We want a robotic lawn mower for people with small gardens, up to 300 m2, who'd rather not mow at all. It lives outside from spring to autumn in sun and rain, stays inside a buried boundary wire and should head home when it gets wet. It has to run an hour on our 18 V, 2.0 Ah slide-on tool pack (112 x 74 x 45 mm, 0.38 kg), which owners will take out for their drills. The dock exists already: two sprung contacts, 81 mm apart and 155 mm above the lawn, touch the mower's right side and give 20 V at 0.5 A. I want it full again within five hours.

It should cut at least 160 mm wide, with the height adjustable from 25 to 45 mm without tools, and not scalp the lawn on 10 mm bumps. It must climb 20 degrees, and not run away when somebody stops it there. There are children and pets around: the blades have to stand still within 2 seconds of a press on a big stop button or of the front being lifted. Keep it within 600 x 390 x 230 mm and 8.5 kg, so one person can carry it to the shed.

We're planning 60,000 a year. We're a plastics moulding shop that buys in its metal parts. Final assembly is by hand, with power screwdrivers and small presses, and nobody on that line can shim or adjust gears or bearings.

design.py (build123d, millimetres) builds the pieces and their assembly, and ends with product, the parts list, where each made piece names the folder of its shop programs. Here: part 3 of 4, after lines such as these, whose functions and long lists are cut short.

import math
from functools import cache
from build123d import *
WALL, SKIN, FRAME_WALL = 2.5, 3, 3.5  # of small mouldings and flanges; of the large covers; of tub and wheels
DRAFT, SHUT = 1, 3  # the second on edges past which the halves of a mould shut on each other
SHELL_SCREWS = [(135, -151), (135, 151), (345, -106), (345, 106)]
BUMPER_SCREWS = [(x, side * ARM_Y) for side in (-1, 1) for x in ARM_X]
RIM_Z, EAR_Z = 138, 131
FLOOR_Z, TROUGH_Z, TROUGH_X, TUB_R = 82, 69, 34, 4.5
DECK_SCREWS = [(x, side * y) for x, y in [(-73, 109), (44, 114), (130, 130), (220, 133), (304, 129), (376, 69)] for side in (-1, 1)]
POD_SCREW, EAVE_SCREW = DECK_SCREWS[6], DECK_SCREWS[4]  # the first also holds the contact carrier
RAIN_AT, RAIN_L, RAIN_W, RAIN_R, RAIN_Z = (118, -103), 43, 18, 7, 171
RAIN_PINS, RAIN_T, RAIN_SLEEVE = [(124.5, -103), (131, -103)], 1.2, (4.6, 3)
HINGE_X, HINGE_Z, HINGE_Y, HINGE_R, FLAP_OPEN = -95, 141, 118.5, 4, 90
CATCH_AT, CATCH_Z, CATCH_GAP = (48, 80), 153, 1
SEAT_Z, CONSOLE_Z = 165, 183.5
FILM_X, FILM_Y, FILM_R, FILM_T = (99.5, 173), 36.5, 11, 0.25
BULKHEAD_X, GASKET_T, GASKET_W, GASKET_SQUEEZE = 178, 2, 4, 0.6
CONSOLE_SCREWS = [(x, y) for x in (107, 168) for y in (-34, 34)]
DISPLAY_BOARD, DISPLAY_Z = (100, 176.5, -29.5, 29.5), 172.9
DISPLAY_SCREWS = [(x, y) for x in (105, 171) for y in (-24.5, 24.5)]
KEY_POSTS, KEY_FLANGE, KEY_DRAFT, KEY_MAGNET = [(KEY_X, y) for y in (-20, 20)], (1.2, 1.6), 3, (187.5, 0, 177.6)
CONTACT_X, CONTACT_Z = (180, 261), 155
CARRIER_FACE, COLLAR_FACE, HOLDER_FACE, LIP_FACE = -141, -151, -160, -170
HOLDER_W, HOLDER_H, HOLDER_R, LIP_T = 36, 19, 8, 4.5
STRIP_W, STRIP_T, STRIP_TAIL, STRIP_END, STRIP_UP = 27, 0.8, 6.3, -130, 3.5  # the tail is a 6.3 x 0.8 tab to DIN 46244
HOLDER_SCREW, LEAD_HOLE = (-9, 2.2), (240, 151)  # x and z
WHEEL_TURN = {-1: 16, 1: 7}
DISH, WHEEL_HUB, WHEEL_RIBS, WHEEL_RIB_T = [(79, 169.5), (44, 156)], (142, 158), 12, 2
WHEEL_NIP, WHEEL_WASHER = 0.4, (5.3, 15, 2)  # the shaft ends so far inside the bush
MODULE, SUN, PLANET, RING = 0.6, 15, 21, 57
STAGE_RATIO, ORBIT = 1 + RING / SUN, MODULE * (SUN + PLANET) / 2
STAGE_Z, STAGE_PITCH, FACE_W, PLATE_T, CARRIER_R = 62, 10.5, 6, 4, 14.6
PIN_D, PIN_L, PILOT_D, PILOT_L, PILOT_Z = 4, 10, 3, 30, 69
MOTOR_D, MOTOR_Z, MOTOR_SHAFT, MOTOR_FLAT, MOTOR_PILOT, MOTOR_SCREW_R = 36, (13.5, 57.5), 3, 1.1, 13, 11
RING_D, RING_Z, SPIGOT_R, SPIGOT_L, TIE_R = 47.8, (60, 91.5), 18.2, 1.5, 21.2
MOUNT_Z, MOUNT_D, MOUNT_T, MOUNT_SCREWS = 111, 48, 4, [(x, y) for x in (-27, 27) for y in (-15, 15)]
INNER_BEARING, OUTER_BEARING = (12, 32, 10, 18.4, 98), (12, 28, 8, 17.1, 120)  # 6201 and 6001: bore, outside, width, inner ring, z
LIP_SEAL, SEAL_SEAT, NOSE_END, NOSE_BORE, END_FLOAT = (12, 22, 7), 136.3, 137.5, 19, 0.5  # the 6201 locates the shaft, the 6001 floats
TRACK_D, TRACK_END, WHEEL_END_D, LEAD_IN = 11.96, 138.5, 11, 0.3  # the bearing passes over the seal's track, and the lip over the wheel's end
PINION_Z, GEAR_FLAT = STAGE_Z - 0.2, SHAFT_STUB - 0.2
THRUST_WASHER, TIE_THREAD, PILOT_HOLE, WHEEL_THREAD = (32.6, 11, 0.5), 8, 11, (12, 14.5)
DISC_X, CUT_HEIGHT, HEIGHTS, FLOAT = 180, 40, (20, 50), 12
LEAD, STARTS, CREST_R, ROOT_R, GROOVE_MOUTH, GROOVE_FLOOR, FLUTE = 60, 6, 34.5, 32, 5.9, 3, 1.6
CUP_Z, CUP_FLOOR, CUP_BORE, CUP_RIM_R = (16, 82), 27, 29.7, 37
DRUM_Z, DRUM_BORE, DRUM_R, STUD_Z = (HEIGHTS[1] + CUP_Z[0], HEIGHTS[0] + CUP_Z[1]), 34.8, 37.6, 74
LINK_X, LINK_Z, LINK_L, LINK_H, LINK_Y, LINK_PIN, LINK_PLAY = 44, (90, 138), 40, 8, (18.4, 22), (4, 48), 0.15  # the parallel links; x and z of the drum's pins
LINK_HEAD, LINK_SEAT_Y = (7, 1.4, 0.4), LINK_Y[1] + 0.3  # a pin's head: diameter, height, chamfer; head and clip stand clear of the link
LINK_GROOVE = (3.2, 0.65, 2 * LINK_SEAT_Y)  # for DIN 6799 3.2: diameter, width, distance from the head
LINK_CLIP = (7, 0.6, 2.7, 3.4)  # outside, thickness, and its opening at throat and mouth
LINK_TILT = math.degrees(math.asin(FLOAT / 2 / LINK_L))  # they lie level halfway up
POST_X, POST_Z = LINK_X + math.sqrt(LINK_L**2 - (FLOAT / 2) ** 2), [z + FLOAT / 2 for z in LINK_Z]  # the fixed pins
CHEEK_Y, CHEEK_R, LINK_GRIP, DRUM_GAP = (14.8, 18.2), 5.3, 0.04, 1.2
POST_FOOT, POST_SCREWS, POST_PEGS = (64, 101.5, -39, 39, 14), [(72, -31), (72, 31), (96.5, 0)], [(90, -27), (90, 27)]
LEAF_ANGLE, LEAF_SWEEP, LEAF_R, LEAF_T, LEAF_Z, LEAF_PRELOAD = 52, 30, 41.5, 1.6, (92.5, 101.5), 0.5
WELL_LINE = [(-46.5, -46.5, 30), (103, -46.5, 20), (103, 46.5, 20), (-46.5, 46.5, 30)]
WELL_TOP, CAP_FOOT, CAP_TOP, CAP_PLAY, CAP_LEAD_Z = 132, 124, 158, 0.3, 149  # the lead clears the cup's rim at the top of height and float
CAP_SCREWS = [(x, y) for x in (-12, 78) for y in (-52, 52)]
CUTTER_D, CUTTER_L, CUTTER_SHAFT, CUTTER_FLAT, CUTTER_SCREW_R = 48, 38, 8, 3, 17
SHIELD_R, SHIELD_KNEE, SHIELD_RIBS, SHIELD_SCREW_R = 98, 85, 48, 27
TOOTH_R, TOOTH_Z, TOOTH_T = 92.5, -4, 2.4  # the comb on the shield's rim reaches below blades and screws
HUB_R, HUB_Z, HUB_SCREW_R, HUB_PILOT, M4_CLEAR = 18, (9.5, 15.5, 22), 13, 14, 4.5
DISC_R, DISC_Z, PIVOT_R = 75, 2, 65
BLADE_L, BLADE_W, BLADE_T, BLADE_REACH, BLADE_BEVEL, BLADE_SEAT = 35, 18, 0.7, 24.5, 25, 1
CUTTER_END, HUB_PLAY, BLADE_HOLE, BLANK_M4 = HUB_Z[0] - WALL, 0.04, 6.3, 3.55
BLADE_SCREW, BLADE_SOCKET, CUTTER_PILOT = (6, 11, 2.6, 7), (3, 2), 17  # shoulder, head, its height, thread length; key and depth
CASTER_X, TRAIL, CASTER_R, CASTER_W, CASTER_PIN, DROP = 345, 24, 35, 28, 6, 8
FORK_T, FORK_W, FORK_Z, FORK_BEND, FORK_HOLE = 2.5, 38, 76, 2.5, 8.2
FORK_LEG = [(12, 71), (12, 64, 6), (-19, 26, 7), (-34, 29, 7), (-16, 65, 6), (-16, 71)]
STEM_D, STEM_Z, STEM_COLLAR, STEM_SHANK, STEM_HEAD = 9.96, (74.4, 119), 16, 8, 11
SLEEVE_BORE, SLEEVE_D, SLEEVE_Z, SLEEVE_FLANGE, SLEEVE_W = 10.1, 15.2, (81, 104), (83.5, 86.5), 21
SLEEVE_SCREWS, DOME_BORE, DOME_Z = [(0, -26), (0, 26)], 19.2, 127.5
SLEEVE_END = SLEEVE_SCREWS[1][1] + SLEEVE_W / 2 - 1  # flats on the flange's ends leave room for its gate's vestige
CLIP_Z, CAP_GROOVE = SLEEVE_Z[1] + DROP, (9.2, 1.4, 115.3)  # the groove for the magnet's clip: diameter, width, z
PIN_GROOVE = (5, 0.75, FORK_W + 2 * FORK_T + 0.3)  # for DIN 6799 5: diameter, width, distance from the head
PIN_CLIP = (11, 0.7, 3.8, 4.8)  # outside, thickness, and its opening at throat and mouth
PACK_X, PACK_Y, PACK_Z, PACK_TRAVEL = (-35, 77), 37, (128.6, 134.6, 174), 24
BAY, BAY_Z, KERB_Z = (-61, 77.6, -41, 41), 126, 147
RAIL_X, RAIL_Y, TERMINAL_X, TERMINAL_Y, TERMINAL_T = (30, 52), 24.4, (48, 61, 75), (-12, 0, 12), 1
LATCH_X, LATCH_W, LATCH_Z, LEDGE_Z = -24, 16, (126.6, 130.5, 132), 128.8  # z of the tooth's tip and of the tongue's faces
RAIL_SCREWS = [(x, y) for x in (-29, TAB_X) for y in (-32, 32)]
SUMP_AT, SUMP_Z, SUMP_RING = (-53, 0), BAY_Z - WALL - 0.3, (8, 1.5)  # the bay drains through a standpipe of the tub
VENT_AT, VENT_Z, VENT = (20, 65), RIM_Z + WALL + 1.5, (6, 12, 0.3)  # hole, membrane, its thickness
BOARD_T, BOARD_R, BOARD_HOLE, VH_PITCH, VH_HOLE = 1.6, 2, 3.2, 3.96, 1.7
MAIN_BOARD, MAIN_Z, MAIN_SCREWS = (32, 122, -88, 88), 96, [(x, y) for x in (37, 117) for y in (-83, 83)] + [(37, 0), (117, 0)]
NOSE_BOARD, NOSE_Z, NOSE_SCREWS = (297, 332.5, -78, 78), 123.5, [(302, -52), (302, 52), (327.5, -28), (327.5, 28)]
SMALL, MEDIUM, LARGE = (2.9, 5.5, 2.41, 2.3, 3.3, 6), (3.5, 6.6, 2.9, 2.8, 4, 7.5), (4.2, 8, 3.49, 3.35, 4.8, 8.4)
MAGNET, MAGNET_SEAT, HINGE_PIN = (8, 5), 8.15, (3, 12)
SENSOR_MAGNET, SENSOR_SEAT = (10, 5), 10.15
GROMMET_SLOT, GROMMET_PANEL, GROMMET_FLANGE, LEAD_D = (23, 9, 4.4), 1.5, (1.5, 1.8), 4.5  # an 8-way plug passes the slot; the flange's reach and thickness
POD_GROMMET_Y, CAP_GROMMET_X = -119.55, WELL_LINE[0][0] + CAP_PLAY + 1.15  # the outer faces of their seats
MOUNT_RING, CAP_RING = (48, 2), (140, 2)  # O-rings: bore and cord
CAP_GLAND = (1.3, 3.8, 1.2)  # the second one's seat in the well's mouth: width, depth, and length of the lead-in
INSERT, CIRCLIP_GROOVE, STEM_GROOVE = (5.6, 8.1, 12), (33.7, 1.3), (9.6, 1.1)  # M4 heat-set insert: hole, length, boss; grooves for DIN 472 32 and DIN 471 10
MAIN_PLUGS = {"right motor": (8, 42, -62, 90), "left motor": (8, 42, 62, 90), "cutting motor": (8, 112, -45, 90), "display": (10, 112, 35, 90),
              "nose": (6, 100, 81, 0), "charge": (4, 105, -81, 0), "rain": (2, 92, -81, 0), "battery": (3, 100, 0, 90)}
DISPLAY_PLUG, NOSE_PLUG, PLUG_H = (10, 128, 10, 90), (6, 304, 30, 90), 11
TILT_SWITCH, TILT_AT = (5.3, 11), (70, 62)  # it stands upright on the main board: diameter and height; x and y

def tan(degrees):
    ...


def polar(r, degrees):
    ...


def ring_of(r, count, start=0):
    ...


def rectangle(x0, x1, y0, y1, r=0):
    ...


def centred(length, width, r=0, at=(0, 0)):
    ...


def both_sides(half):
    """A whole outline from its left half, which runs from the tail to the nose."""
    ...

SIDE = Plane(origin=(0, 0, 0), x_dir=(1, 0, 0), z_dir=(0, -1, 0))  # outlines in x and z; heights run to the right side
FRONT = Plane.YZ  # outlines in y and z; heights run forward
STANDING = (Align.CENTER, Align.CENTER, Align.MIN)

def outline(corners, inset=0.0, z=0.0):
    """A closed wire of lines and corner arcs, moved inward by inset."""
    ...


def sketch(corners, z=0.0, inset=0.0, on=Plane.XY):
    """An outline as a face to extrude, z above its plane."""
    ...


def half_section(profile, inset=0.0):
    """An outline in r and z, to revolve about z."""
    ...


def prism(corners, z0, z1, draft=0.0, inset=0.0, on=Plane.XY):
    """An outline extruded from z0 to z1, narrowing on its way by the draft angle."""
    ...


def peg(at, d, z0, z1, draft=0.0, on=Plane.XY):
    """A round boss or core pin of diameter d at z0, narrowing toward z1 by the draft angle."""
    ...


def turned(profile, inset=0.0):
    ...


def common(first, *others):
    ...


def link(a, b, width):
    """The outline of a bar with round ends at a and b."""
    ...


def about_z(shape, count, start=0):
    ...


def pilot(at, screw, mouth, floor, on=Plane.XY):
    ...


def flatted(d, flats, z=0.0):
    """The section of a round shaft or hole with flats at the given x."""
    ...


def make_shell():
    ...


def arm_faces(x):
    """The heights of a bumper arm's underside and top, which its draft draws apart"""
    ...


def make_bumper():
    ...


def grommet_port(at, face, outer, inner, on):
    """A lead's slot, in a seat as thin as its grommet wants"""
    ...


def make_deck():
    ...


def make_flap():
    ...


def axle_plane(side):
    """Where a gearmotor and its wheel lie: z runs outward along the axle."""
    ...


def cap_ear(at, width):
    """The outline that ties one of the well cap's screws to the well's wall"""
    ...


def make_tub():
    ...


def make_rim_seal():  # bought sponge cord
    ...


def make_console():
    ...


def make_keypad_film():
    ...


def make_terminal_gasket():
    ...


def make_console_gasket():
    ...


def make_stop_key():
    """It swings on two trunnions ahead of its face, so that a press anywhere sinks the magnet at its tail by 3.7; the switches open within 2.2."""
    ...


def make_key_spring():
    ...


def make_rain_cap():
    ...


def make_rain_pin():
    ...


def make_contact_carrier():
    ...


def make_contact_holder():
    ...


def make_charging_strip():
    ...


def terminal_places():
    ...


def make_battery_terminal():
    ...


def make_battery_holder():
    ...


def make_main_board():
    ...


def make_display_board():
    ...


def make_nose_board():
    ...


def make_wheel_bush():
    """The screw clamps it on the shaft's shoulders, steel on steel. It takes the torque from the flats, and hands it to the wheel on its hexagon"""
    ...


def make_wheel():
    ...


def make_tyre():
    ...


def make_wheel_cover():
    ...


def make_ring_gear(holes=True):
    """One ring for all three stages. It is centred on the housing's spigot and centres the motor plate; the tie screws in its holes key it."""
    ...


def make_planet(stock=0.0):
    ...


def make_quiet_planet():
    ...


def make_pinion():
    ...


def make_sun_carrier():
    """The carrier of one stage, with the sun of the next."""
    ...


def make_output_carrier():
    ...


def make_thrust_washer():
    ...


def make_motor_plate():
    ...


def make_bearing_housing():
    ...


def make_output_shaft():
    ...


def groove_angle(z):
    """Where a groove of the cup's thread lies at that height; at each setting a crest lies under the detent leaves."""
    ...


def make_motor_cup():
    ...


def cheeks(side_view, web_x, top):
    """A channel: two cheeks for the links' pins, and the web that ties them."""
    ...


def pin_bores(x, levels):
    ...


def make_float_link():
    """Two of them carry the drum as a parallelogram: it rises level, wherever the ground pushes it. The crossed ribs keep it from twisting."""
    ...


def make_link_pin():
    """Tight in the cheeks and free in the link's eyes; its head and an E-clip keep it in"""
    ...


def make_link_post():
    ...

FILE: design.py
def make_height_drum():
    """Its cheeks rest on the well's floor, and meet the cap at the top of the float."""
    (z0, z1), foot, top, front = DRUM_Z, FLOOR_Z + WALL, CAP_TOP - WALL - FLOAT, LINK_X + CHEEK_R
    with BuildPart() as drum:
        add([peg((0, 0), 2 * DRUM_R, foot, z, 0.7) for z in (z0, z1)])
        cheek = [(30, foot), (front + 0.6, foot), (front, top), (CUP_RIM_R - 1, top), (CUP_RIM_R - 1.5, z1 - 1), (30, z1 - 1)]
        add(cheeks(cheek, front - 2.4, top))
        add(pin_bores(LINK_X, LINK_Z), mode=Mode.SUBTRACT)
        add(about_z(prism(link((DRUM_R + 1, 0), (LEAF_R, 0), SMALL[5]), foot, LEAF_Z[0], 0.5), 3, LEAF_ANGLE))
        add([peg((0, 0), 2 * DRUM_BORE, STUD_Z, z, -0.7) for z in (z0, z1)], mode=Mode.SUBTRACT)
        add(about_z(prism(centred(12, 7, at=(DRUM_R, 0)), LEAF_Z[0] - 0.5, z1 + 1, -DRAFT), 3, LEAF_ANGLE + LEAF_SWEEP), mode=Mode.SUBTRACT)
        add([pilot(at, SMALL, LEAF_Z[0], foot - 1) for at in ring_of(LEAF_R, 3, LEAF_ANGLE)], mode=Mode.SUBTRACT)
        stud = peg((0, STUD_Z), GROOVE_FLOOR - 0.2, ROOT_R + 0.3, DRUM_BORE + 0.6, -30, FRONT)
        add(about_z(stud, STARTS, groove_angle(STUD_Z - CUT_HEIGHT)))
    return drum.part


def make_detent_leaf():
    """An eye, a spring arm with its finger, and a heel that bears on the drum."""
    tip = CREST_R - FLUTE + LEAF_T / 2 * math.sqrt(2) - LEAF_PRELOAD
    high, eye = LEAF_Z[1] - LEAF_Z[0], polar(LEAF_R, -LEAF_SWEEP)
    knee, heel = (LEAF_R - 0.5, 0), polar(DRUM_R + LEAF_T / 2 - 0.1, -LEAF_SWEEP - 13)
    with BuildPart() as leaf:
        add([prism(link(a, b, LEAF_T), high, 0, 0.5) for a, b in ((eye, knee), (knee, (tip, 0)), (eye, heel))])
        add(peg(eye, SMALL[4] + 2 * LEAF_T - 0.2, high, 0, 0.5))
        add(peg(eye, SMALL[4], high, 0, -0.5), mode=Mode.SUBTRACT)
    return leaf.part


def cap_body(inset=0.0):
    plug = prism(WELL_LINE, WELL_TOP, CAP_FOOT - inset, -0.5 if inset else 0.5, CAP_PLAY + inset)
    dome = prism(WELL_LINE, WELL_TOP, CAP_TOP - inset, 0.5, CAP_PLAY + inset)
    return plug.fuse(dome.fillet(3.5 - inset, dome.edges().group_by(Axis.Z)[-1]))


def cap_port(reach=6):
    return grommet_port((0, CAP_LEAD_Z), CAP_GROMMET_X, CAP_GROMMET_X - reach, CAP_GROMMET_X + 3, FRONT)


def make_well_cap():
    with BuildPart() as cap:
        add(cap_body())
        with BuildSketch(Plane.XY.offset(WELL_TOP)):
            add([sketch(WELL_LINE, inset=-3), *[sketch(cap_ear(at, 10)) for at in CAP_SCREWS]])
            with Locations(*CAP_SCREWS):
                Circle(MEDIUM[4] / 2, mode=Mode.SUBTRACT)
        extrude(amount=WALL)
        add(prism(WELL_LINE, WELL_TOP, WELL_TOP - CAP_GLAND[2], DRAFT, CAP_PLAY - CAP_GLAND[0]))  # the shoulder that shuts the O-ring's seat
        add([cap_body(WALL), cap_port()], mode=Mode.SUBTRACT)
    return cap.part


def shield_body(inset=0.0):
    return turned([(-inset, 1 - 2 * inset), (SHIELD_R, 1 - 2 * inset), (SHIELD_R - 0.3, 6, 6), (SHIELD_KNEE, CUP_Z[0], 10), (-inset, CUP_Z[0])], inset)


def make_blade_shield():
    with BuildPart() as shield:
        add(shield_body())
        grip = prism([(SHIELD_KNEE, 4), (SHIELD_R - 0.8, 4), (SHIELD_R - 1.2, CUP_Z[0] - 2, 2), (SHIELD_KNEE, CUP_Z[0] - 1)], -2, 2, on=SIDE)
        add(about_z(common(grip, prism(centred(220, 1.8), 4, CUP_Z[0], DRAFT)), SHIELD_RIBS))
        add(shield_body(WALL), mode=Mode.SUBTRACT)
        tooth = prism([(TOOTH_R, TOOTH_Z), (TOOTH_R + 2, TOOTH_Z), (SHIELD_R - 0.2, 1), (SHIELD_R - 1.2, 4), (TOOTH_R - 0.2, 8.5)], -2, 2, on=SIDE)
        add(about_z(common(tooth, prism(centred(220, TOOTH_T), 9, TOOTH_Z, DRAFT)), SHIELD_RIBS, 180 / SHIELD_RIBS))
        Hole(HUB_R + 1.5)
        with PolarLocations(SHIELD_SCREW_R, 3, 60):
            Hole(SMALL[4] / 2)
    return shield.part


def hub_casting():
    z0, z1, z2 = HUB_Z
    return turned([(0, z0 - WALL), (HUB_PILOT / 2 - 0.1, z0 - WALL), (HUB_PILOT / 2, z0), (HUB_R, z0), (HUB_R - 0.2, z1, 1), (7.7, z1, 1), (7.5, z2), (0, z2)])


def make_disc_hub():
    with BuildPart() as hub:
        add(hub_casting())
        extrude(flatted(CUTTER_SHAFT + HUB_PLAY, (-CUTTER_SHAFT, CUTTER_FLAT + HUB_PLAY / 2)), HUB_Z[2], mode=Mode.SUBTRACT)
        with PolarLocations(HUB_SCREW_R, 3, 60):
            Hole(4 / 2)  # M4
    return hub.part


def disc_body(inset=0.0):
    """Seen from above: the hollow under the raised middle, for an inset of 0."""
    seat = HUB_Z[0] - WALL
    return turned([(0, -3), (DISC_R + 5, -3), (DISC_R + 5, DISC_Z + inset),
                   (25 + inset / 3, DISC_Z + inset, 4), (19 + inset / 3, seat + inset, 4), (0, seat + inset)])


def make_blade_disc():
    top = BLADE_SEAT + 11
    with BuildPart() as disc:
        add(peg((0, 0), 2 * DISC_R, DISC_Z, HUB_Z[0], DRAFT))
        add(disc_body(WALL), mode=Mode.INTERSECT)
        revolve(half_section([(DISC_R - 2.2, DISC_Z + 1), (DISC_R - 0.2, DISC_Z + 1), (DISC_R - 0.4, 8), (DISC_R - 2, 8)]), Axis.Z)
        add(about_z(prism(rectangle(21, DISC_R - 1, -0.8, 0.8), DISC_Z + 1, 7.5, DRAFT), 6))
        add(disc_body(), mode=Mode.SUBTRACT)
        add([peg(at, INSERT[2], BLADE_SEAT, top, DRAFT) for at in ring_of(PIVOT_R, 3)])
        with PolarLocations(PIVOT_R, 3):
            Cylinder(INSERT[0] / 2, top - 1.8, align=STANDING, mode=Mode.SUBTRACT)
        with PolarLocations(HUB_SCREW_R, 3, 60):
            Hole(M4_CLEAR / 2)
        Hole(HUB_PILOT / 2 + 0.05)
    return disc.part


def make_blade():
    edge = BLADE_T / tan(BLADE_BEVEL)
    with BuildPart() as blade:
        with BuildSketch():
            with Locations((BLADE_REACH - BLADE_L / 2, 0)):
                RectangleRounded(BLADE_L, BLADE_W, 1)
            Circle(BLADE_HOLE / 2, mode=Mode.SUBTRACT)
        extrude(amount=BLADE_T)
        bevels = [(-BLADE_W / 2, 0), (BLADE_W / 2, 0), (BLADE_W / 2 - edge, BLADE_T), (edge - BLADE_W / 2, BLADE_T)]
        extrude(sketch(bevels, on=FRONT), BLADE_L, both=True, mode=Mode.INTERSECT)
    return blade.part


def blade_screw_profile(thread=4):
    shoulder, head, height, length = BLADE_SCREW
    under, tip = -0.15, BLADE_SEAT + length
    return [(0, under - height), (head / 2 - 1.5, under - height), (head / 2, under - 1), (head / 2, under), (shoulder / 2, under), (shoulder / 2, BLADE_SEAT),
            (BLANK_M4 / 2, BLADE_SEAT), (BLANK_M4 / 2, BLADE_SEAT + 0.7),
            (thread / 2, BLADE_SEAT + 0.9), (thread / 2, tip - 0.5), (thread / 2 - 0.4, tip), (0, tip)]


def make_blade_screw():
    with BuildPart() as screw:
        with BuildSketch(Plane.XZ):
            Polygon(*blade_screw_profile(), align=None)
        revolve(axis=Axis.Z)
        with BuildSketch(Plane.XY.offset(blade_screw_profile()[0][1])):
            RegularPolygon(BLADE_SOCKET[0] / 2, 6, major_radius=False)
        extrude(amount=BLADE_SOCKET[1], mode=Mode.SUBTRACT)
    return screw.part


# Caster
def stem_profile(stock=0.0, tail=None):
    """tail: the length of the plain shank under the fork, before it is riveted over."""
    (z0, z1), r, seat, collar = STEM_Z, STEM_D / 2 + stock, FORK_Z + FORK_T, SLEEVE_Z[0]
    end = [(0, z0), (STEM_HEAD / 2 - 0.8, z0), (STEM_HEAD / 2, z0 + 0.8), (STEM_HEAD / 2, FORK_Z), (FORK_HOLE / 2, FORK_Z), (FORK_HOLE / 2, seat)]
    if tail:
        end = [(0, FORK_Z - tail), (STEM_SHANK / 2 - 0.4, FORK_Z - tail), (STEM_SHANK / 2, FORK_Z - tail + 0.5), (STEM_SHANK / 2, seat)]
    return [*end, (STEM_COLLAR / 2, seat), (STEM_COLLAR / 2, collar), (r, collar), (r, z1 - 1), (r - 0.5, z1), (0, z1)]


def make_caster_stem(tail=None):
    """Riveted into the fork; the flat head leaves 9 mm over the tread for mud."""
    with BuildPart() as stem:
        with BuildSketch(Plane.XZ):
            Polygon(*stem_profile(tail=tail), align=None)
            for d, width, z in ((*STEM_GROOVE, CLIP_Z), CAP_GROOVE):
                with Locations((d / 2, z)):
                    Rectangle(1, width, align=Align.MIN, mode=Mode.SUBTRACT)
        revolve(axis=Axis.Z)
    return stem.part


def make_caster_fork():
    y, top = FORK_W / 2, FORK_Z + FORK_T
    section = [(-y - FORK_T, 20), (-y, 20), (-y, FORK_Z, FORK_BEND), (y, FORK_Z, FORK_BEND), (y, 20),
               (y + FORK_T, 20), (y + FORK_T, top, FORK_BEND + FORK_T), (-y - FORK_T, top, FORK_BEND + FORK_T)]
    with BuildPart() as fork:
        extrude(sketch(section, on=FRONT), 2 * TRAIL, both=True)
        extrude(sketch([(FORK_LEG[0][0], top + 1), *FORK_LEG[1:-1], (FORK_LEG[-1][0], top + 1)], on=SIDE), FORK_W, both=True, mode=Mode.INTERSECT)
        with Locations((0, 0, FORK_Z)):
            Hole(FORK_HOLE / 2)
        with Locations(SIDE * Pos(-TRAIL, CASTER_R)):
            Hole((CASTER_PIN + 0.2) / 2)
    return fork.part


def make_caster_wheel():
    half, hub, rim = CASTER_W / 2, FORK_W / 2 - 0.4, CASTER_R - 3
    with BuildPart() as wheel:
        revolve(half_section([(CASTER_PIN / 2 + 0.1, 0), (CASTER_PIN / 2 + 0.28, hub), (5.5, hub), (5.7, 1.25, 1),
                              (rim - 0.2, 1.25, 1), (rim, half), (CASTER_R - 0.6, half, 2), (CASTER_R, 0)]), Axis.Z)
        add(about_z(prism(rectangle(5, rim + 0.5, -0.8, 0.8), 0, half - 3, DRAFT), 6))
        mirror(about=Plane.XY)
    return wheel.part


def caster_pin_profile():
    r, length = CASTER_PIN / 2, FORK_W + 2 * FORK_T + 3.5
    return [(0, -length), (r - 0.6, -length), (r, -length + 0.8), (r, 0), (5, 0), (5, 1.4), (4.4, 2), (0, 2)]


def make_caster_pin():
    with BuildPart() as pin:
        with BuildSketch(Plane.XZ):
            Polygon(*caster_pin_profile(), align=None)
            with Locations((PIN_GROOVE[0] / 2, -PIN_GROOVE[2] - PIN_GROOVE[1])):
                Rectangle(1, PIN_GROOVE[1], align=Align.MIN, mode=Mode.SUBTRACT)
        revolve(axis=Axis.Z)
    return pin.part


def make_caster_sleeve():
    """The stem's bearing. Its ribs centre it in the tub's dome."""
    (z0, z1), (under, seat) = SLEEVE_Z, SLEEVE_FLANGE
    with BuildPart() as sleeve:
        extrude(sketch(link(*SLEEVE_SCREWS, SLEEVE_W), under), seat - under)
        extrude(sketch(centred(2 * SLEEVE_W, 2 * SLEEVE_END), under), seat - under, mode=Mode.INTERSECT)
        add([peg((0, 0), SLEEVE_D, seat, z1, 0.5), peg((0, 0), SLEEVE_D, under, z0)])
        add(about_z(prism(rectangle(SLEEVE_D / 2 - 1, DOME_BORE / 2 - 0.15, -0.8, 0.8), seat, z1, 0.5), 6))
        add([peg((0, 0), SLEEVE_BORE, (z0 + z1) / 2, z, -0.5) for z in SLEEVE_Z], mode=Mode.SUBTRACT)
        with Locations(*[(*at, seat) for at in SLEEVE_SCREWS]):
            Hole(MEDIUM[4] / 2)
    return sleeve.part


def make_magnet_clip():
    """A cap that holds the magnet on the stem's end; its bead snaps into the stem's groove."""
    top, r, (d, width, z) = STEM_Z[1], STEM_D / 2 + 0.07, CAP_GROOVE
    roof, bead = top + SENSOR_MAGNET[1] + 0.05, d / 2 + 0.03
    with BuildPart() as clip:
        revolve(half_section([(r + 0.3, z - 1.3), (r + 1.3, z - 1.3), (r + 1.15, roof + 1.2, 1), (0, roof + 1.2), (0, roof),
                              (r - 0.04, roof), (r + 0.04, z + width),
                              (bead, z + width - 0.4), (bead, z + width - 0.7), (r, z)]), Axis.Z)
    return clip.part


# Bought parts
def make_screw(d, length, head, height, point=0.0):
    """A pan or button head screw; point: the length of a thread-forming tip."""
    tip = [(0.1 * d, -length), (d / 2, point - length)] if point else [(0.39 * d, -length), (d / 2, 0.12 * d - length)]
    with BuildPart() as screw:
        revolve(half_section([(0, -length), *tip, (d / 2, 0), (head / 2, 0), (head / 2, height, 0.45 * height), (0, height)]), Axis.Z)
        add([prism(centred(*size), height, 0.35 * height) for size in ((0.55 * head, 0.13 * head), (0.13 * head, 0.55 * head))], mode=Mode.SUBTRACT)
    return screw.part


def make_tapping_screw(size, length):
    return make_screw(size[0], length, size[1], size[2], 0.8 * size[0])


def make_socket_screw(d, length, profile, key):
    with BuildPart() as screw:
        revolve(half_section([(0, -length), (0.39 * d, -length), (d / 2, 0.12 * d - length), *profile, (0, profile[-1][1])]), Axis.Z)
        with BuildSketch(Plane.XY.offset(profile[-1][1])):
            RegularPolygon(key / 2, 6, major_radius=False)
        extrude(amount=-0.45 * d, mode=Mode.SUBTRACT)
    return screw.part


def make_button_screw(d, length):  # ISO 7380
    return make_socket_screw(d, length, [(d / 2, 0), (0.95 * d, 0), (0.95 * d, 0.08 * d), (0.86 * d, 0.22 * d), (0.39 * d, 0.55 * d)], {4: 2.5, 5: 3}[d])


def make_ring(bore, outside, height):
    """A washer, bearing ring, insert, dowel, magnet or tilt switch."""
    with BuildPart() as ring:
        with BuildSketch():
            Circle(outside / 2)
        extrude(amount=height)
        if bore:
            Hole(bore / 2)
        else:
            chamfer(ring.edges().filter_by(GeomType.CIRCLE), 0.2)
    return ring.part


def make_o_ring(bore, cord):
    with BuildPart() as ring:
        Torus((bore + cord) / 2, cord / 2)
    return ring.part

def make_cap_ring():
    """An O-ring, as it lies round the cap."""
    path = outline(WELL_LINE, -0.5)
    with BuildPart() as ring:
        with BuildSketch(Plane(path @ 0, z_dir=path % 0)):
            Circle(CAP_RING[1] / 2)
        sweep(path=path)
    return ring.part


def make_receptacle():
    """Flag receptacle for a 6.3 x 0.8 tab, drawn about the same x and z as its strip. Its two curls press the tab on to its floor."""
    t, z, half, nip = 0.4, -LIP_T / 2 - STRIP_T, STRIP_TAIL / 2 + 0.1, 0.04
    curl = [(half + t, z - t, 0.5), (half + t, z + 2.2, 0.9), (0.8, z + 2.2, 0.9), (0.8, z + STRIP_T - nip), (0.8 + t, z + STRIP_T - nip),
            (0.8 + t, z + 2.2 - t, 0.5), (half, z + 2.2 - t, 0.5), (half, z)]
    with BuildPart() as receptacle:
        extrude(sketch(curl + [(-x, *rest) for x, *rest in curl[::-1]], -STRIP_END, on=SIDE), 7.7)
        extrude(sketch(rectangle(-half, half, STRIP_END - 1, STRIP_END + 2), z - t), t)
        add(peg((STRIP_END + 2, z + 0.75), 1.6 + 2 * t, -half, half, on=FRONT))  # the crimp
        add(peg((STRIP_END + 2, z + 0.75), 1.6, -half, half, on=FRONT), mode=Mode.SUBTRACT)
    return receptacle.part


def make_e_clip(groove, outside, thickness, throat, mouth):  # DIN 6799
    reach = outside / 2 + 0.5
    with BuildPart() as clip:
        with BuildSketch():
            Circle(outside / 2)
            Circle(groove / 2, mode=Mode.SUBTRACT)
            Polygon((0, -throat / 2), (reach, -mouth / 2), (reach, mouth / 2), (0, throat / 2), align=None, mode=Mode.SUBTRACT)
        extrude(amount=thickness)
    return clip.part


def make_circlip(outside, bore, shift, gap, lug_at, lug, thickness):
    """DIN 471 and 472; shift thins the ring toward its gap, by moving the edge that isn't in the groove."""
    with BuildPart() as clip:
        with BuildSketch():
            with Locations((0, max(shift, 0))):
                Circle(outside / 2)
            with Locations((0, min(shift, 0))):
                Circle(bore / 2, mode=Mode.SUBTRACT)
            with Locations((-lug_at[0], lug_at[1]), lug_at):
                Circle(lug / 2)
                Circle(lug / 4, mode=Mode.SUBTRACT)
            Rectangle(gap, outside, align=(Align.CENTER, Align.MAX), mode=Mode.SUBTRACT)
        extrude(amount=thickness)
    return clip.part


def make_lip_seal():  # DIN 3760 AS
    _, outside, w = LIP_SEAL
    r, h = TRACK_D / 2, (outside - TRACK_D) / 2
    case = [(0.93, 0), (1, 0.1), (1, 0.9), (0.93, 1), (0.76, 1), (0.72, 0.95), (0.72, 0.28)]
    lips = [(0.3, 0.28), (0.25, 0.42), (0.4, 0.62), (0.36, 0.88), (0.23, 0.95), (0, 0.72), (0.205, 0.28), (0, 0.1), (0, 0.04), (0.22, 0)]
    with BuildPart() as seal:
        revolve(half_section([(r + a * h, b * w) for a, b in case] + [(r + a * w, b * w) for a, b in lips]), Axis.Z)
    return seal.part


def make_spring_pin(d, length):
    """Slotted spring pin ISO 8752, as it sits in its hole."""
    with BuildPart() as pin:
        Cylinder(d / 2, length, align=STANDING)
        chamfer(pin.edges().filter_by(GeomType.CIRCLE), 0.3)
        Hole(0.3 * d)
        with Locations((0, -d / 2)):
            Box(0.36, d, length, align=STANDING, mode=Mode.SUBTRACT)
    return pin.part


def make_grommet():
    """An oval grommet, slit on one side: it goes round the lead after the plug has passed the slot, which presses the slit shut."""
    slot, (reach, t) = centred(*GROMMET_SLOT), GROMMET_FLANGE
    with BuildPart() as grommet:
        extrude(sketch(slot), -GROMMET_PANEL)
        for z in (0, -GROMMET_PANEL - t):
            extrude(sketch(slot, z, -reach), t)
        Hole(LEAD_D / 2)
    return grommet.part


def make_vent():
    with BuildPart() as vent:
        Cylinder(VENT[1] / 2, VENT[2], align=STANDING)
    return vent.part


def make_cable_tie():
    """2.5 x 100, drawn tight round a lead, its tail cut off."""
    r = LEAD_D / 2
    with BuildPart() as tie:
        Cylinder(r + 1, 2.5, align=STANDING)
        with Locations((r + 2.3, 0)):
            Box(3.6, 5, 4.7, align=STANDING)
        Hole(r)
    return tie.part


def make_wheel_motor():
    z0, z1 = MOTOR_Z
    with BuildPart() as motor:
        revolve(half_section([(0, z0), (MOTOR_D / 2, z0, 1.5), (MOTOR_D / 2, z1, 0.5), (MOTOR_PILOT / 2, z1), (MOTOR_PILOT / 2, z1 + 2), (0, z1 + 2)]), Axis.Z)
        add([peg((0, 0), MOTOR_SHAFT + 0.04, z0 + 4, z1 + 2), *[peg(at, 3, z1, z1 - 6) for at in ring_of(MOTOR_SCREW_R, 2)]], mode=Mode.SUBTRACT)
    return motor.part


def make_wheel_motor_shaft():
    with BuildPart() as shaft:
        add(peg((0, 0), MOTOR_SHAFT, MOTOR_Z[0] + 4, PINION_Z))
        extrude(flatted(MOTOR_SHAFT, (-MOTOR_SHAFT, MOTOR_FLAT), PINION_Z), STAGE_Z + FACE_W - PINION_Z)
    return shaft.part


def make_cutting_motor():
    z0, z1 = CUP_FLOOR, CUP_FLOOR + CUTTER_L
    with BuildPart() as motor:
        revolve(half_section([(0, z0 - 2), (CUTTER_PILOT / 2, z0 - 2), (CUTTER_PILOT / 2, z0),
                              (CUTTER_D / 2, z0, 0.5), (CUTTER_D / 2, z1, 2), (0, z1)]), Axis.Z)
        add([peg((0, 0), CUTTER_SHAFT + 0.04, z0 - 2, z1 - 4), *[peg(at, 4, z0, z0 + 8) for at in ring_of(CUTTER_SCREW_R, 3)]], mode=Mode.SUBTRACT)
    return motor.part


def make_cutting_motor_shaft():
    with BuildPart() as shaft:
        add(peg((0, 0), CUTTER_SHAFT, HUB_Z[2], CUP_FLOOR + CUTTER_L - 4))
        extrude(flatted(CUTTER_SHAFT, (-CUTTER_SHAFT, CUTTER_FLAT), CUTTER_END), HUB_Z[2] - CUTTER_END)
        add(peg((0, 0), 2 * CUTTER_FLAT - 0.6, CUTTER_END, CUP_FLOOR + CUTTER_L, -45), mode=Mode.INTERSECT)  # its lead-in
        add(peg((0, 0), 4, CUTTER_END, CUTTER_END + 11), mode=Mode.SUBTRACT)
    return shaft.part


def make_battery():
    (x0, x1), (foot, base, top) = PACK_X, PACK_Z
    with BuildPart() as pack:
        add(prism([(x0, base), (x1, base), (x1, top, 5), (x0 + 19, top, 5), (x0 + 16, top - 20, 2), (x0, top - 24, 4)], -PACK_Y, PACK_Y, on=SIDE))
        add(prism(rectangle(-PACK_Y, PACK_Y, base - 10, top, 5), x0, x1, on=FRONT), mode=Mode.INTERSECT)
        add([prism(rectangle(8, TERMINAL_X[1] - 0.1, 4.2 - RAIL_Y, RAIL_Y - 4.2), foot, base),
             prism(rectangle(*RAIL_X, 0.2 - RAIL_Y, RAIL_Y - 0.2), foot, base - WALL - 0.2)])
        tip, under, over = LATCH_Z  # its sprung latch, and the flared slots of its contacts
        latch = [(9, under), (9, over), (LATCH_X + 0.1, over), (LATCH_X + 0.1, tip), (LATCH_X + 1.5, tip), (LATCH_X + 8, under)]
        add(prism(latch, -LATCH_W / 2, LATCH_W / 2, on=SIDE))
        slot = both_sides([(TERMINAL_X[0] - 1, TERMINAL_T / 2), (TERMINAL_X[1] - 3, TERMINAL_T / 2), (TERMINAL_X[1], TERMINAL_T / 2 + 1)])
        add([Pos(0, y) * prism(slot, foot, base - 0.3) for y in TERMINAL_Y], mode=Mode.SUBTRACT)
    return pack.part


def make_plug(pins):
    """A keyed header with its crimped plug: JST VH for the battery, else XH."""
    pitch, width = (VH_PITCH, 8.5) if pins == 3 else (2.5, 5.75)
    length = (pins - 1) * pitch
    with BuildPart() as plug:
        add([prism(centred(length + 4.9, width), 0, 7), prism(centred(length + 3.2, width - 1.6), 7, PLUG_H),
             prism(centred(1, 0.8, at=(0, 0.4 - width / 2)), 7, PLUG_H)])
        with Locations(Plane.XY.offset(PLUG_H)):
            with GridLocations(pitch, 1, pins, 1):
                Box(1.6, 2, 1, mode=Mode.SUBTRACT)
    return plug.part


# Places
SIDES = {"right": -1, "left": 1}
FLIP = Rot(180, 0, 0)
CUTTER = Pos(DISC_X, 0, CUT_HEIGHT)
WELL, CASTER = Pos(DISC_X, 0, 0), Pos(CASTER_X, 0, 0)
CASTER_AXLE = Pos(CASTER_X - TRAIL, 0, CASTER_R) * Rot(90, 0, 0)
POD_GROMMET = Pos(LEAD_HOLE[0], POD_GROMMET_Y, LEAD_HOLE[1]) * Rot(90, 0, 0)
CAP_GROMMET = Pos(DISC_X + CAP_GROMMET_X, 0, CAP_LEAD_Z) * Rot(0, -90, 0) * Rot(0, 0, 90)
LINK_PINS = [(DISC_X + x, z) for x, levels in ((LINK_X, LINK_Z), (POST_X, POST_Z)) for z in levels]
MOUNTS = [Location(axle_plane(side)) for side in SIDES.values()]
WHEELS = [mount * Rot(0, 0, side * (WHEEL_TURN[side] - 90)) for mount, side in zip(MOUNTS, SIDES.values())]  # what turns with a wheel
STAGES = [STAGE_Z + k * STAGE_PITCH for k in range(3)]
GEAR_TURN = [side * (WHEEL_TURN[side] - 90) for side in SIDES.values()]


def carrier_place(n, stage):
    """The carrier of a stage, or with stage -1 the motor's shaft, as the wheel's position turns it."""
    return MOUNTS[n] * Rot(0, 0, GEAR_TURN[n] * STAGE_RATIO ** (2 - stage))


def planet_place(n, stage, k):
    spin = -GEAR_TURN[n] * STAGE_RATIO ** (2 - stage) * RING / PLANET
    return carrier_place(n, stage) * Rot(0, 0, 120 * k) * Pos(ORBIT, 0, STAGES[stage] + 0.2) * Rot(0, 0, spin)


def plug_place(plug, z):
    return Pos(plug[1], plug[2], z) * Rot(0, 0, plug[3])


if __name__ == "__main__":
    small_screw, short_screw, leaf_screw = make_tapping_screw(SMALL, 9.5), make_tapping_screw(SMALL, 8), make_tapping_screw(SMALL, 16)
    unit_screw, rim_screw, shell_screw = make_tapping_screw(MEDIUM, 13), make_tapping_screw(MEDIUM, 16), make_tapping_screw(LARGE, 16)
    tie_screw = make_socket_screw(3, 40, [(1.5, 0), (2.75, 0), (2.75, 2.7), (2.5, 3)], 2.5)
    motor_screw = make_socket_screw(3, 8, [(1.5, -1.86), (3.36, 0)], 2)
    cutter_screw, wheel_screw = make_button_screw(4, 8), make_button_screw(5, 12)
    magnet, hinge_pin, planet_pin, pilot_pin = make_ring(0, *MAGNET), make_spring_pin(*HINGE_PIN), make_ring(0, PIN_D, PIN_L), make_ring(0, PILOT_D, PILOT_L)
    inner_6201, outer_6201, inner_6001, outer_6001 = [make_ring(*size, b[2]) for b in (INNER_BEARING, OUTER_BEARING)
                                                      for size in ((b[0], b[3]), (b[3] + 0.1, b[1]))]
    bore_clip, lip_seal, mount_ring = make_circlip(CIRCLIP_GROOVE[0], 28.6, -0.6, 6.6, (5.8, -12.7), 5, 1.2), make_lip_seal(), make_o_ring(*MOUNT_RING)
    housing, shaft, ring_gear, motor_plate, thrust_washer = make_bearing_housing(), make_output_shaft(), make_ring_gear(), make_motor_plate(), make_thrust_washer()
    pinion, planet, quiet_planet, sun_carrier, output_carrier = make_pinion(), make_planet(), make_quiet_planet(), make_sun_carrier(), make_output_carrier()
    motor, motor_shaft = make_wheel_motor(), make_wheel_motor_shaft()
    wheel, tyre, cover, wheel_washer = make_wheel(), make_tyre(), make_wheel_cover(), make_ring(*WHEEL_WASHER)
    leaf, blade, blade_screw, insert = make_detent_leaf(), make_blade(), make_blade_screw(), make_ring(4, INSERT[0], -INSERT[1])
    grommet, tie, on_grommet = make_grommet(), make_cable_tie(), Pos(0, 0, GROMMET_FLANGE[1])
    holder, strip, rain_pin, spring, terminal = make_contact_holder(), make_charging_strip(), make_rain_pin(), make_key_spring(), make_battery_terminal()
    sensor_magnet, float_link = make_ring(0, *SENSOR_MAGNET), make_float_link()
    link_pin, link_clip = make_link_pin(), make_e_clip(LINK_GROOVE[0], *LINK_CLIP)
    wheel_bush, receptacle, plugs = make_wheel_bush(), make_receptacle(), {pins: make_plug(pins) for pins in (2, 3, 4, 6, 8, 10)}
    main_top, both = MAIN_Z + BOARD_T, (0, 1)

    assembly = Compound(children=[
        Location() * make_tub(),  # Tub-1
        Location() * make_rim_seal(),  # Rim seal-1
        Location() * make_deck(),  # Deck-1
        Location() * make_shell(),  # Shell-1
        Location() * make_bumper(),  # Bumper-1
        Location() * make_flap(),  # Battery flap-1
        *[Pos(*at, EAR_Z) * FLIP * rim_screw for at in DECK_SCREWS if at != POD_SCREW],  # Rim screw
        Pos(*POD_SCREW, EAR_Z) * FLIP * make_tapping_screw(MEDIUM, 19),  # Pod screw-1
        *[Pos(*at, EAR_Z) * FLIP * shell_screw for at in SHELL_SCREWS],  # Shell screw
        *[Pos(*at, arm_faces(at[0] + MEDIUM[1] / 2)[0]) * FLIP * unit_screw for at in BUMPER_SCREWS],  # Unit screw
        *[Pos(HINGE_X, side * HINGE_Y + HINGE_PIN[1] / 2, HINGE_Z) * Rot(90, 0, 0) * hinge_pin for side in SIDES.values()],  # Hinge pin
        *[Pos(*CATCH_AT, z) * magnet for z in (CATCH_Z - MAGNET[1], CATCH_Z + CATCH_GAP)],  # Magnet
        Pos(*SUMP_AT, SUMP_Z - SUMP_RING[1] / 2 - 0.4) * make_o_ring(*SUMP_RING),  # Drain ring-1
        Pos(*VENT_AT, VENT_Z) * make_vent(),  # Vent membrane-1

        Location() * make_console(),  # Console-1
        Pos(sum(FILM_X) / 2, 0, CONSOLE_Z - FILM_T) * make_keypad_film(),  # Keypad film-1
        Pos(0, 0, SEAT_Z) * make_console_gasket(),  # Console gasket-1
        Location() * make_stop_key(),  # Stop key-1
        Pos(*KEY_MAGNET) * Rot(0, 90, 0) * Pos(0, 0, -SENSOR_MAGNET[1] / 2) * sensor_magnet,  # Sensor magnet-1
        *[Pos(*at, SEAT_Z) * spring for at in KEY_POSTS],  # Key spring
        *[Pos(*at, SEAT_Z - WALL) * FLIP * small_screw for at in CONSOLE_SCREWS],  # Small screw
        Location() * make_rain_cap(),  # Rain cap-1
        *[Pos(*at, RAIN_Z) * rain_pin for at in RAIN_PINS],  # Rain pin
        Location() * make_contact_carrier(),  # Contact carrier-1
        *[Pos(x, 0, CONTACT_Z) * holder for x in CONTACT_X],  # Contact holder
        *[Pos(x, 0, CONTACT_Z) * strip for x in CONTACT_X],  # Charging strip
        *[Pos(x, 0, CONTACT_Z) * receptacle for x in CONTACT_X],  # Receptacle
        *[Pos(x + HOLDER_SCREW[0], CARRIER_FACE + WALL, CONTACT_Z + HOLDER_SCREW[1]) * Rot(-90, 0, 0) * small_screw for x in CONTACT_X],  # Small screw
        POD_GROMMET * grommet,  # Grommet-1
        POD_GROMMET * on_grommet * tie,  # Cable tie-1

        Location() * make_battery_holder(),  # Battery holder-1
        *[place * terminal for place in terminal_places()],  # Battery terminal
        Pos(0, 0, BAY_Z - GASKET_T + GASKET_SQUEEZE) * make_terminal_gasket(),  # Terminal gasket-1
        *[Pos(*at, BAY_Z + 2) * small_screw for at in RAIL_SCREWS],  # Small screw
        Location() * make_battery(),  # Battery pack-1
        Pos(0, 0, MAIN_Z) * make_main_board(),  # Main board-1
        Pos(0, 0, NOSE_Z) * make_nose_board(),  # Nose board-1
        Pos(0, 0, DISPLAY_Z) * make_display_board(),  # Display board-1
        *[Pos(*at, z + BOARD_T) * small_screw for screws, z in ((MAIN_SCREWS, MAIN_Z), (NOSE_SCREWS, NOSE_Z)) for at in screws],  # Small screw
        *[Pos(*at, DISPLAY_Z) * FLIP * short_screw for at in DISPLAY_SCREWS],  # Display screw
        *[plug_place(plug, main_top) * plugs[8] for plug in MAIN_PLUGS.values() if plug[0] == 8],  # Eight-way plug
        *[place * plugs[10] for place in (plug_place(MAIN_PLUGS["display"], main_top), plug_place(DISPLAY_PLUG, DISPLAY_Z) * FLIP)],  # Ten-way plug
        *[plug_place(plug, z) * plugs[6] for plug, z in ((MAIN_PLUGS["nose"], main_top), (NOSE_PLUG, NOSE_Z + BOARD_T))],  # Six-way plug
        plug_place(MAIN_PLUGS["charge"], main_top) * plugs[4],  # Four-way plug-1
        plug_place(MAIN_PLUGS["rain"], main_top) * plugs[2],  # Two-way plug-1
        plug_place(MAIN_PLUGS["battery"], main_top) * plugs[3],  # Battery plug-1
        Pos(*TILT_AT, main_top) * make_ring(0, *TILT_SWITCH),  # Tilt switch-1

        *[mount * housing for mount in MOUNTS],  # Bearing housing
        *[mount * Pos(0, 0, MOUNT_Z - MOUNT_RING[1] / 2 + 0.22) * mount_ring for mount in MOUNTS],  # Mount ring
        *[mount * Pos(*at, MOUNT_Z + MOUNT_T) * unit_screw for mount in MOUNTS for at in MOUNT_SCREWS],  # Unit screw
        *[mount * Pos(0, 0, INNER_BEARING[4]) * outer_6201 for mount in MOUNTS],  # Inner bearing outer ring
        *[mount * Pos(0, 0, INNER_BEARING[4]) * inner_6201 for mount in MOUNTS],  # Inner bearing inner ring
        *[mount * Pos(0, 0, OUTER_BEARING[4]) * outer_6001 for mount in MOUNTS],  # Outer bearing outer ring
        *[mount * Pos(0, 0, OUTER_BEARING[4]) * inner_6001 for mount in MOUNTS],  # Outer bearing inner ring
        *[mount * Pos(0, 0, INNER_BEARING[4]) * FLIP * bore_clip for mount in MOUNTS],  # Bore circlip
        *[mount * Pos(0, 0, SEAL_SEAT) * FLIP * lip_seal for mount in MOUNTS],  # Lip seal
        *[mount * Pos(0, 0, RING_Z[0]) * ring_gear for mount in MOUNTS],  # Ring gear
        *[mount * motor_plate for mount in MOUNTS],  # Motor plate
        *[mount * Pos(0, 0, STAGE_Z - THRUST_WASHER[2]) * thrust_washer for mount in MOUNTS],  # Thrust washer
        *[mount * Pos(*at, MOTOR_Z[1]) * FLIP * tie_screw for mount in MOUNTS for at in ring_of(TIE_R, 4, 45)],  # Tie screw
        *[mount * Pos(*at, RING_Z[0] + SPIGOT_L) * motor_screw for mount in MOUNTS for at in ring_of(MOTOR_SCREW_R, 2)],  # Motor screw
        *[mount * motor for mount in MOUNTS],  # Wheel motor
        *[carrier_place(n, -1) * motor_shaft for n in both],  # Wheel motor shaft
        *[carrier_place(n, -1) * Pos(0, 0, PINION_Z) * pinion for n in both],  # Pinion
        *[planet_place(n, 0, k) * quiet_planet for n in both for k in range(3)],  # Quiet planet
        *[planet_place(n, stage, k) * planet for n in both for stage in (1, 2) for k in range(3)],  # Planet
        *[planet_place(n, stage, k) * Pos(0, 0, 0.1) * planet_pin for n in both for stage in range(3) for k in range(3)],  # Planet pin
        *[carrier_place(n, stage) * Pos(0, 0, STAGES[stage] + FACE_W + 0.4) * sun_carrier for n in both for stage in (0, 1)],  # Sun carrier
        *[place * Pos(0, 0, STAGES[2] + FACE_W + 0.4) * output_carrier for place in WHEELS],  # Output carrier
        *[place * shaft for place in WHEELS],  # Output shaft
        *[place * Pos(0, 0, PILOT_Z) * pilot_pin for place in WHEELS],  # Pilot pin
        *[place * wheel_bush for place in WHEELS],  # Wheel bush
        *[place * wheel for place in WHEELS],  # Wheel
        *[place * tyre for place in WHEELS],  # Tyre
        *[place * cover for place in WHEELS],  # Wheel cover
        *[place * Pos(0, 0, WHEEL_HUB[1]) * wheel_washer for place in WHEELS],  # Wheel washer
        *[place * Pos(0, 0, WHEEL_HUB[1] + WHEEL_WASHER[2]) * wheel_screw for place in WHEELS],  # Wheel screw

        WELL * make_height_drum(),  # Height drum-1
        *[WELL * Rot(0, 0, LEAF_ANGLE + LEAF_SWEEP + 120 * k) * Pos(0, 0, LEAF_Z[0]) * leaf for k in range(3)],  # Detent leaf
        *[WELL * Pos(*at, LEAF_Z[1]) * leaf_screw for at in ring_of(LEAF_R, 3, LEAF_ANGLE)],  # Leaf screw
        *[WELL * Pos(LINK_X, 0, z) * Rot(0, -LINK_TILT, 0) * float_link for z in LINK_Z],  # Float link
        WELL * make_link_post(),  # Link post-1
        *[Pos(x, -LINK_SEAT_Y, z) * Rot(90, 0, 0) * link_pin for x, z in LINK_PINS],  # Link pin
        *[Pos(x, LINK_SEAT_Y + LINK_GROOVE[1] - 0.02, z) * Rot(90, 0, -90) * link_clip for x, z in LINK_PINS],  # Link clip
        WELL * make_well_cap(),  # Well cap-1
        WELL * Pos(0, 0, WELL_TOP - (CAP_GLAND[1] + CAP_GLAND[2]) / 2) * make_cap_ring(),  # Cap ring-1
        CAP_GROMMET * grommet,  # Grommet-2
        CAP_GROMMET * on_grommet * tie,  # Cable tie-2
        *[WELL * Pos(*at, WELL_TOP + WALL) * unit_screw for at in CAP_SCREWS],  # Unit screw
        *[WELL * Pos(*at, FLOOR_Z) * FLIP * unit_screw for at in POST_SCREWS],  # Unit screw
        CUTTER * make_motor_cup(),  # Motor cup-1
        CUTTER * make_cutting_motor(),  # Cutting motor-1
        CUTTER * make_cutting_motor_shaft(),  # Cutting motor shaft-1
        *[CUTTER * Pos(*at, CUP_FLOOR - WALL) * FLIP * cutter_screw for at in ring_of(CUTTER_SCREW_R, 3)],  # Cutter screw
        CUTTER * make_blade_shield(),  # Blade shield-1
        *[CUTTER * Pos(*at, CUP_Z[0] - WALL) * FLIP * small_screw for at in ring_of(SHIELD_SCREW_R, 3, 60)],  # Small screw
        CUTTER * make_disc_hub(),  # Disc hub-1
        CUTTER * Pos(0, 0, HUB_Z[0] - WALL - 1) * make_ring(4.3, 12, 1),  # Hub washer-1
        CUTTER * Pos(0, 0, HUB_Z[0] - WALL - 1) * FLIP * cutter_screw,  # Cutter screw-4
        CUTTER * make_blade_disc(),  # Blade disc-1
        *[CUTTER * Pos(*at, HUB_Z[0] - WALL) * FLIP * cutter_screw for at in ring_of(HUB_SCREW_R, 3, 60)],  # Cutter screw
        *[CUTTER * Pos(*at, BLADE_SEAT) * FLIP * insert for at in ring_of(PIVOT_R, 3)],  # Blade insert
        *[CUTTER * Pos(*at, 0) * blade_screw for at in ring_of(PIVOT_R, 3)],  # Blade screw
        *[CUTTER * Rot(0, 0, 120 * k) * Pos(PIVOT_R, 0, 0) * blade for k in range(3)],  # Blade

        CASTER * make_caster_sleeve(),  # Caster sleeve-1
        *[CASTER * Pos(*at, SLEEVE_FLANGE[0]) * FLIP * unit_screw for at in SLEEVE_SCREWS],  # Unit screw
        CASTER * make_caster_stem(),  # Caster stem-1
        CASTER * make_caster_fork(),  # Caster fork-1
        CASTER * Pos(0, 0, CLIP_Z) * make_circlip(12.5, STEM_GROOVE[0] - 0.08, 0.35, 2.4, (2.7, -6), 3, 1),  # Stem circlip-1
        CASTER * make_magnet_clip(),  # Magnet clip-1
        CASTER * Pos(0, 0, STEM_Z[1]) * sensor_magnet,  # Sensor magnet-2
        CASTER_AXLE * make_caster_wheel(),  # Caster wheel-1
        CASTER_AXLE * Pos(0, 0, FORK_W / 2 + FORK_T) * make_caster_pin(),  # Caster pin-1
        CASTER_AXLE * Pos(0, 0, FORK_W / 2 + FORK_T - PIN_GROOVE[2] - 0.72) * make_e_clip(PIN_GROOVE[0], *PIN_CLIP),  # Pin clip-1
    ])

    def copies(name, first, count=1):
        return [f"{name}-{first + k}" for k in range(count)]

    def made(name, material, finish, **more):
        return name, {"folder": name.lower().replace(" ", "_"), "material": material, "finish": finish, **more}

    def bought(name, sold_as, **more):
        return name, {"bought": sold_as, **more}

    def thread(d, pitch, start, end, male=False):
        return {"male": male, "d": d, "pitch": pitch, "from": list(start), "to": list(end)}

    def put(names, way=None, travel=30, **more):
        return {"put": names if isinstance(names, list) else [names], **({"from": list(way), "travel": travel} if way else {}), **more}

    def moulded_on(names, way=None):
        return put(names, way, 45) if way else put(names, in_place="poured")  # it comes as melt, injected round its inserts

    def group(name, *steps):
        return {"group": name, "steps": list(steps)}

    def hinge(name, on, at, axis, **more):
        return {"name": name, "type": "hinge", "on": on, "moves": name, "at": list(at), "axis": list(axis), **more}

    BLACK, CHARCOAL, GREY, ORANGE, RED = "#1c1c1d plastic", "#323233 plastic", "#4e4e50 plastic", "#f2741f plastic", "#e0262c plastic"
    WHEEL_MOTOR = "brushless motor 36 x 44, 18 V 12 W, 3300 rpm, 0.028 N m (0.056 peak), Hall sensors"
    CUTTING_MOTOR = "brushless motor 48 x 38, 18 V 30 W (45 W peak), 2600 rpm, 0.09 N m (0.14 peak), Hall sensors, 608 bearings, sealed"
    PLUG = dict(material="PA6", finish="white plastic")
    pieces = dict([
        made("Tub", "PP-GF30", BLACK), made("Deck", "ASA", CHARCOAL), made("Shell", "ASA", ORANGE),
        made("Bumper", "PP", CHARCOAL), made("Battery flap", "ASA", CHARCOAL), made("Console", "PC-ABS", CHARCOAL), made("Keypad film", "PET", "#161617 clear"),
        made("Console gasket", "foam", "black rubber"), made("Terminal gasket", "foam", "black rubber"),
        made("Stop key", "ASA", RED), made("Key spring", "stainless steel 304", "stainless steel"),
        made("Rain cap", "ASA", CHARCOAL), made("Rain pin", "stainless steel 304", "stainless steel"), made("Contact carrier", "PA6 V0", RED),
        made("Contact holder", "PA6 V0", RED), made("Charging strip", "brass C260", "nickel"), made("Battery holder", "PA6-GF30 V0", BLACK),
        made("Battery terminal", "brass C260", "nickel"), made("Main board", "FR4", "green"),
        made("Nose board", "FR4", "green"), made("Display board", "FR4", "black"),
        made("Bearing housing", "zinc", "zinc",
             threads=[thread(3, 0.5, (*at, RING_Z[1]), (*at, RING_Z[1] + TIE_THREAD)) for at in ring_of(TIE_R, 4, 45)]),
        made("Ring gear", "sintered steel", "steel"), made("Motor plate", "zinc", "zinc"),
        made("Thrust washer", "stainless spring steel 301", "stainless steel"),
        made("Pinion", "sintered steel", "steel"), made("Quiet planet", "acetal (POM)", "white plastic"), made("Planet", "sintered steel", "steel"),
        made("Sun carrier", "sintered steel", "steel"), made("Output carrier", "sintered steel", "steel"),
        made("Output shaft", "stainless steel 420", "stainless steel"),
        made("Wheel bush", "sintered stainless steel", "stainless steel"), made("Float link", "PA6-GF30", BLACK), made("Link post", "PA6-GF30", BLACK),
        made("Link pin", "stainless steel 304", "stainless steel"),
        made("Wheel", "PP-GF30", BLACK), made("Tyre", "TPE", "#242425 rubber"), made("Wheel cover", "PP", GREY),
        made("Height drum", "PA6-GF30", BLACK), made("Detent leaf", "acetal (POM)", "white plastic", flexible=True), made("Well cap", "PP-GF30", BLACK),
        made("Motor cup", "PA6-GF30", BLACK), made("Blade shield", "PP", BLACK),
        made("Disc hub", "zinc", "zinc"), made("Blade disc", "PA6-GF30", BLACK),
        made("Blade screw", "bolt steel 23MnB4", "zinc steel", threads=[thread(4, 0.7, (0, 0, BLADE_SEAT + 0.7), (0, 0, BLADE_SEAT + BLADE_SCREW[3]), True)]),
        made("Blade", "stainless steel 420", "stainless steel"),
        made("Caster stem", "stainless steel 304", "stainless steel", set=True), made("Caster fork", "steel DC01", "zinc steel"),
        made("Caster sleeve", "acetal (POM)", BLACK), made("Magnet clip", "TPE", "black rubber"),
        made("Caster wheel", "PP", BLACK), made("Caster pin", "stainless steel 304", "stainless steel"),
        bought("Rim screw", "TAPPING 3.5x16"), bought("Pod screw", "TAPPING 3.5x19"), bought("Shell screw", "TAPPING 4.2x16"),
        bought("Unit screw", "TAPPING 3.5x13"), bought("Small screw", "TAPPING 2.9x9.5"),
        bought("Display screw", "TAPPING 2.9x8"), bought("Leaf screw", "TAPPING 2.9x16"),
        bought("Tie screw", "ISO4762 M3x40"), bought("Motor screw", "ISO10642 M3x8"),
        bought("Cutter screw", "ISO7380 M4x8", finish="stainless steel"), bought("Wheel screw", "ISO7380 M5x12"),
        bought("Pin clip", "DIN6799 5"), bought("Link clip", "DIN6799 3.2", finish="stainless steel"),
        bought("Hinge pin", "slotted spring pin ISO 8752 3 x 12, heavy duty, 6.32 kN",
               material="stainless spring steel", finish="stainless steel", grams=0.4, flexible=True),
        bought("Receptacle", "flag receptacle 6.3 x 0.8, DIN 46346: a spring clip that is crimped to its wire",
               material="brass", finish="tin", grams=0.7, flexible=True),
        bought("Planet pin", "ISO2338 4x10"), bought("Pilot pin", "ISO2338 3x30"), bought("Magnet", "MAGNET 8x5"), bought("Sensor magnet", "MAGNET 10x5"),
        bought("Blade insert", "brass heat-set insert M4 x 8.1, 6.3 over its knurl, for a 5.6 hole", material="brass", finish="brass", grams=1.1,
               threads=[thread(4, 0.7, (0, 0, 0), (0, 0, -INSERT[1]))]),
        bought("Mount ring", "ORING 48x2"), bought("Drain ring", "ORING 8x1.5"),
        bought("Cap ring", "O-ring 140 x 2, nbr", material="rubber", finish="black rubber", grams=1.7),
        *[bought(f"{place} bearing {ring} ring", f"BEARING {size}") for place, size in (("Inner", 6201), ("Outer", 6001)) for ring in ("inner", "outer")],
        bought("Wheel washer", "thick washer DIN 7349 M5, 15 x 2", material="steel", finish="zinc steel", grams=2.4),
        bought("Hub washer", "large washer ISO7093 M4, 12 x 1", material="stainless steel", finish="stainless steel", grams=0.8),
        bought("Bore circlip", "bore circlip DIN 472 32 x 1.2, groove 33.7 x 1.3",
               material="spring steel", finish="blackened spring steel", grams=2.3, flexible=True),
        bought("Stem circlip", "shaft circlip DIN 471 10 x 1, groove 9.6 x 1.1",
               material="spring steel", finish="blackened spring steel", grams=0.4, flexible=True),
        bought("Lip seal", "rotary shaft seal 12 x 22 x 7, type AS, nbr", material="rubber", finish="black rubber", grams=4.1),
        bought("Rim seal", "closed-cell silicone sponge cord 4 x 4, ends bonded", material="foam", finish="light grey rubber", grams=8),
        bought("Grommet", "oval split grommet, epdm, for a 23 x 9 slot in a 1.5 mm panel and a 4.5 mm lead",
               material="rubber", finish="black rubber", grams=1.5, flexible=True),
        bought("Cable tie", "cable tie 2.5 x 100, nylon, 80 N", material="pa66", finish="black plastic", grams=0.3, flexible=True),
        bought("Vent membrane", "self-adhesive vent 12 mm, membrane on a PET ring, passes air and sound", material="PET", finish="white plastic", grams=0.1),
        bought("Wheel motor", WHEEL_MOTOR, material="steel", finish="zinc steel", grams=180,
               threads=[thread(3, 0.5, (*at, MOTOR_Z[1]), (*at, MOTOR_Z[1] - 6)) for at in ring_of(MOTOR_SCREW_R, 2)]),
        bought("Wheel motor shaft", WHEEL_MOTOR, material="steel", finish="steel", grams=3),
        bought("Cutting motor", CUTTING_MOTOR, material="steel", finish="zinc steel", grams=290,
               threads=[thread(4, 0.7, (*at, CUP_FLOOR), (*at, CUP_FLOOR + 8)) for at in ring_of(CUTTER_SCREW_R, 3)]),
        bought("Cutting motor shaft", CUTTING_MOTOR, material="steel", finish="steel", grams=20,
               threads=[thread(4, 0.7, (0, 0, CUTTER_END), (0, 0, CUTTER_END + 11))]),
        bought("Battery pack", "slide-on lithium-ion tool battery pack 18 V (20 V max) 2.0 Ah, five 18650 cells, with protection board and thermistor",
               material="PC-ABS", finish=BLACK, grams=380),
        bought("Battery plug", "JST VH 3-way connector, header and plug, 10 A", grams=2.5, **PLUG),
        bought("Tilt switch", "ball tilt switch, closed when upright, open from 70 degrees of tilt", material="brass", finish="nickel", grams=1),
        *[bought(f"{word}-way plug", f"JST XH {pins}-way connector, header and plug, 3 A", grams=0.25 * pins, **PLUG)
          for word, pins in (("Two", 2), ("Four", 4), ("Six", 6), ("Eight", 8), ("Ten", 10))],
    ])

    bodies = {
        "chassis": ["Tub-1"],
        "flap": ["Battery flap-1", "Magnet-2"],
        "stop key": ["Stop key-1", "Sensor magnet-1"],
        "lower link": ["Float link-1"], "upper link": ["Float link-2"],
        "drum": ["Height drum-1", *copies("Link pin", 1, 2), *copies("Link clip", 1, 2), *copies("Detent leaf", 1, 3), *copies("Leaf screw", 1, 3)],
        "cup": ["Motor cup-1", "Cutting motor-1", "Blade shield-1", *copies("Cutter screw", 1, 3), *copies("Small screw", 21, 3)],
        "disc": ["Cutting motor shaft-1", "Disc hub-1", "Hub washer-1", "Blade disc-1",
                 *copies("Cutter screw", 4, 4), *copies("Blade insert", 1, 3), *copies("Blade screw", 1, 3)],
        **{f"blade {k}": [f"Blade-{k}"] for k in (1, 2, 3)},
        "caster": ["Caster stem-1", "Caster fork-1", "Stem circlip-1", "Magnet clip-1", "Sensor magnet-2", "Caster pin-1", "Pin clip-1"],
        "caster wheel": ["Caster wheel-1"],
    }
    main_plugs = [*copies("Eight-way plug", 1, 3), "Ten-way plug-1", "Six-way plug-1", "Four-way plug-1", "Two-way plug-1", "Battery plug-1"]
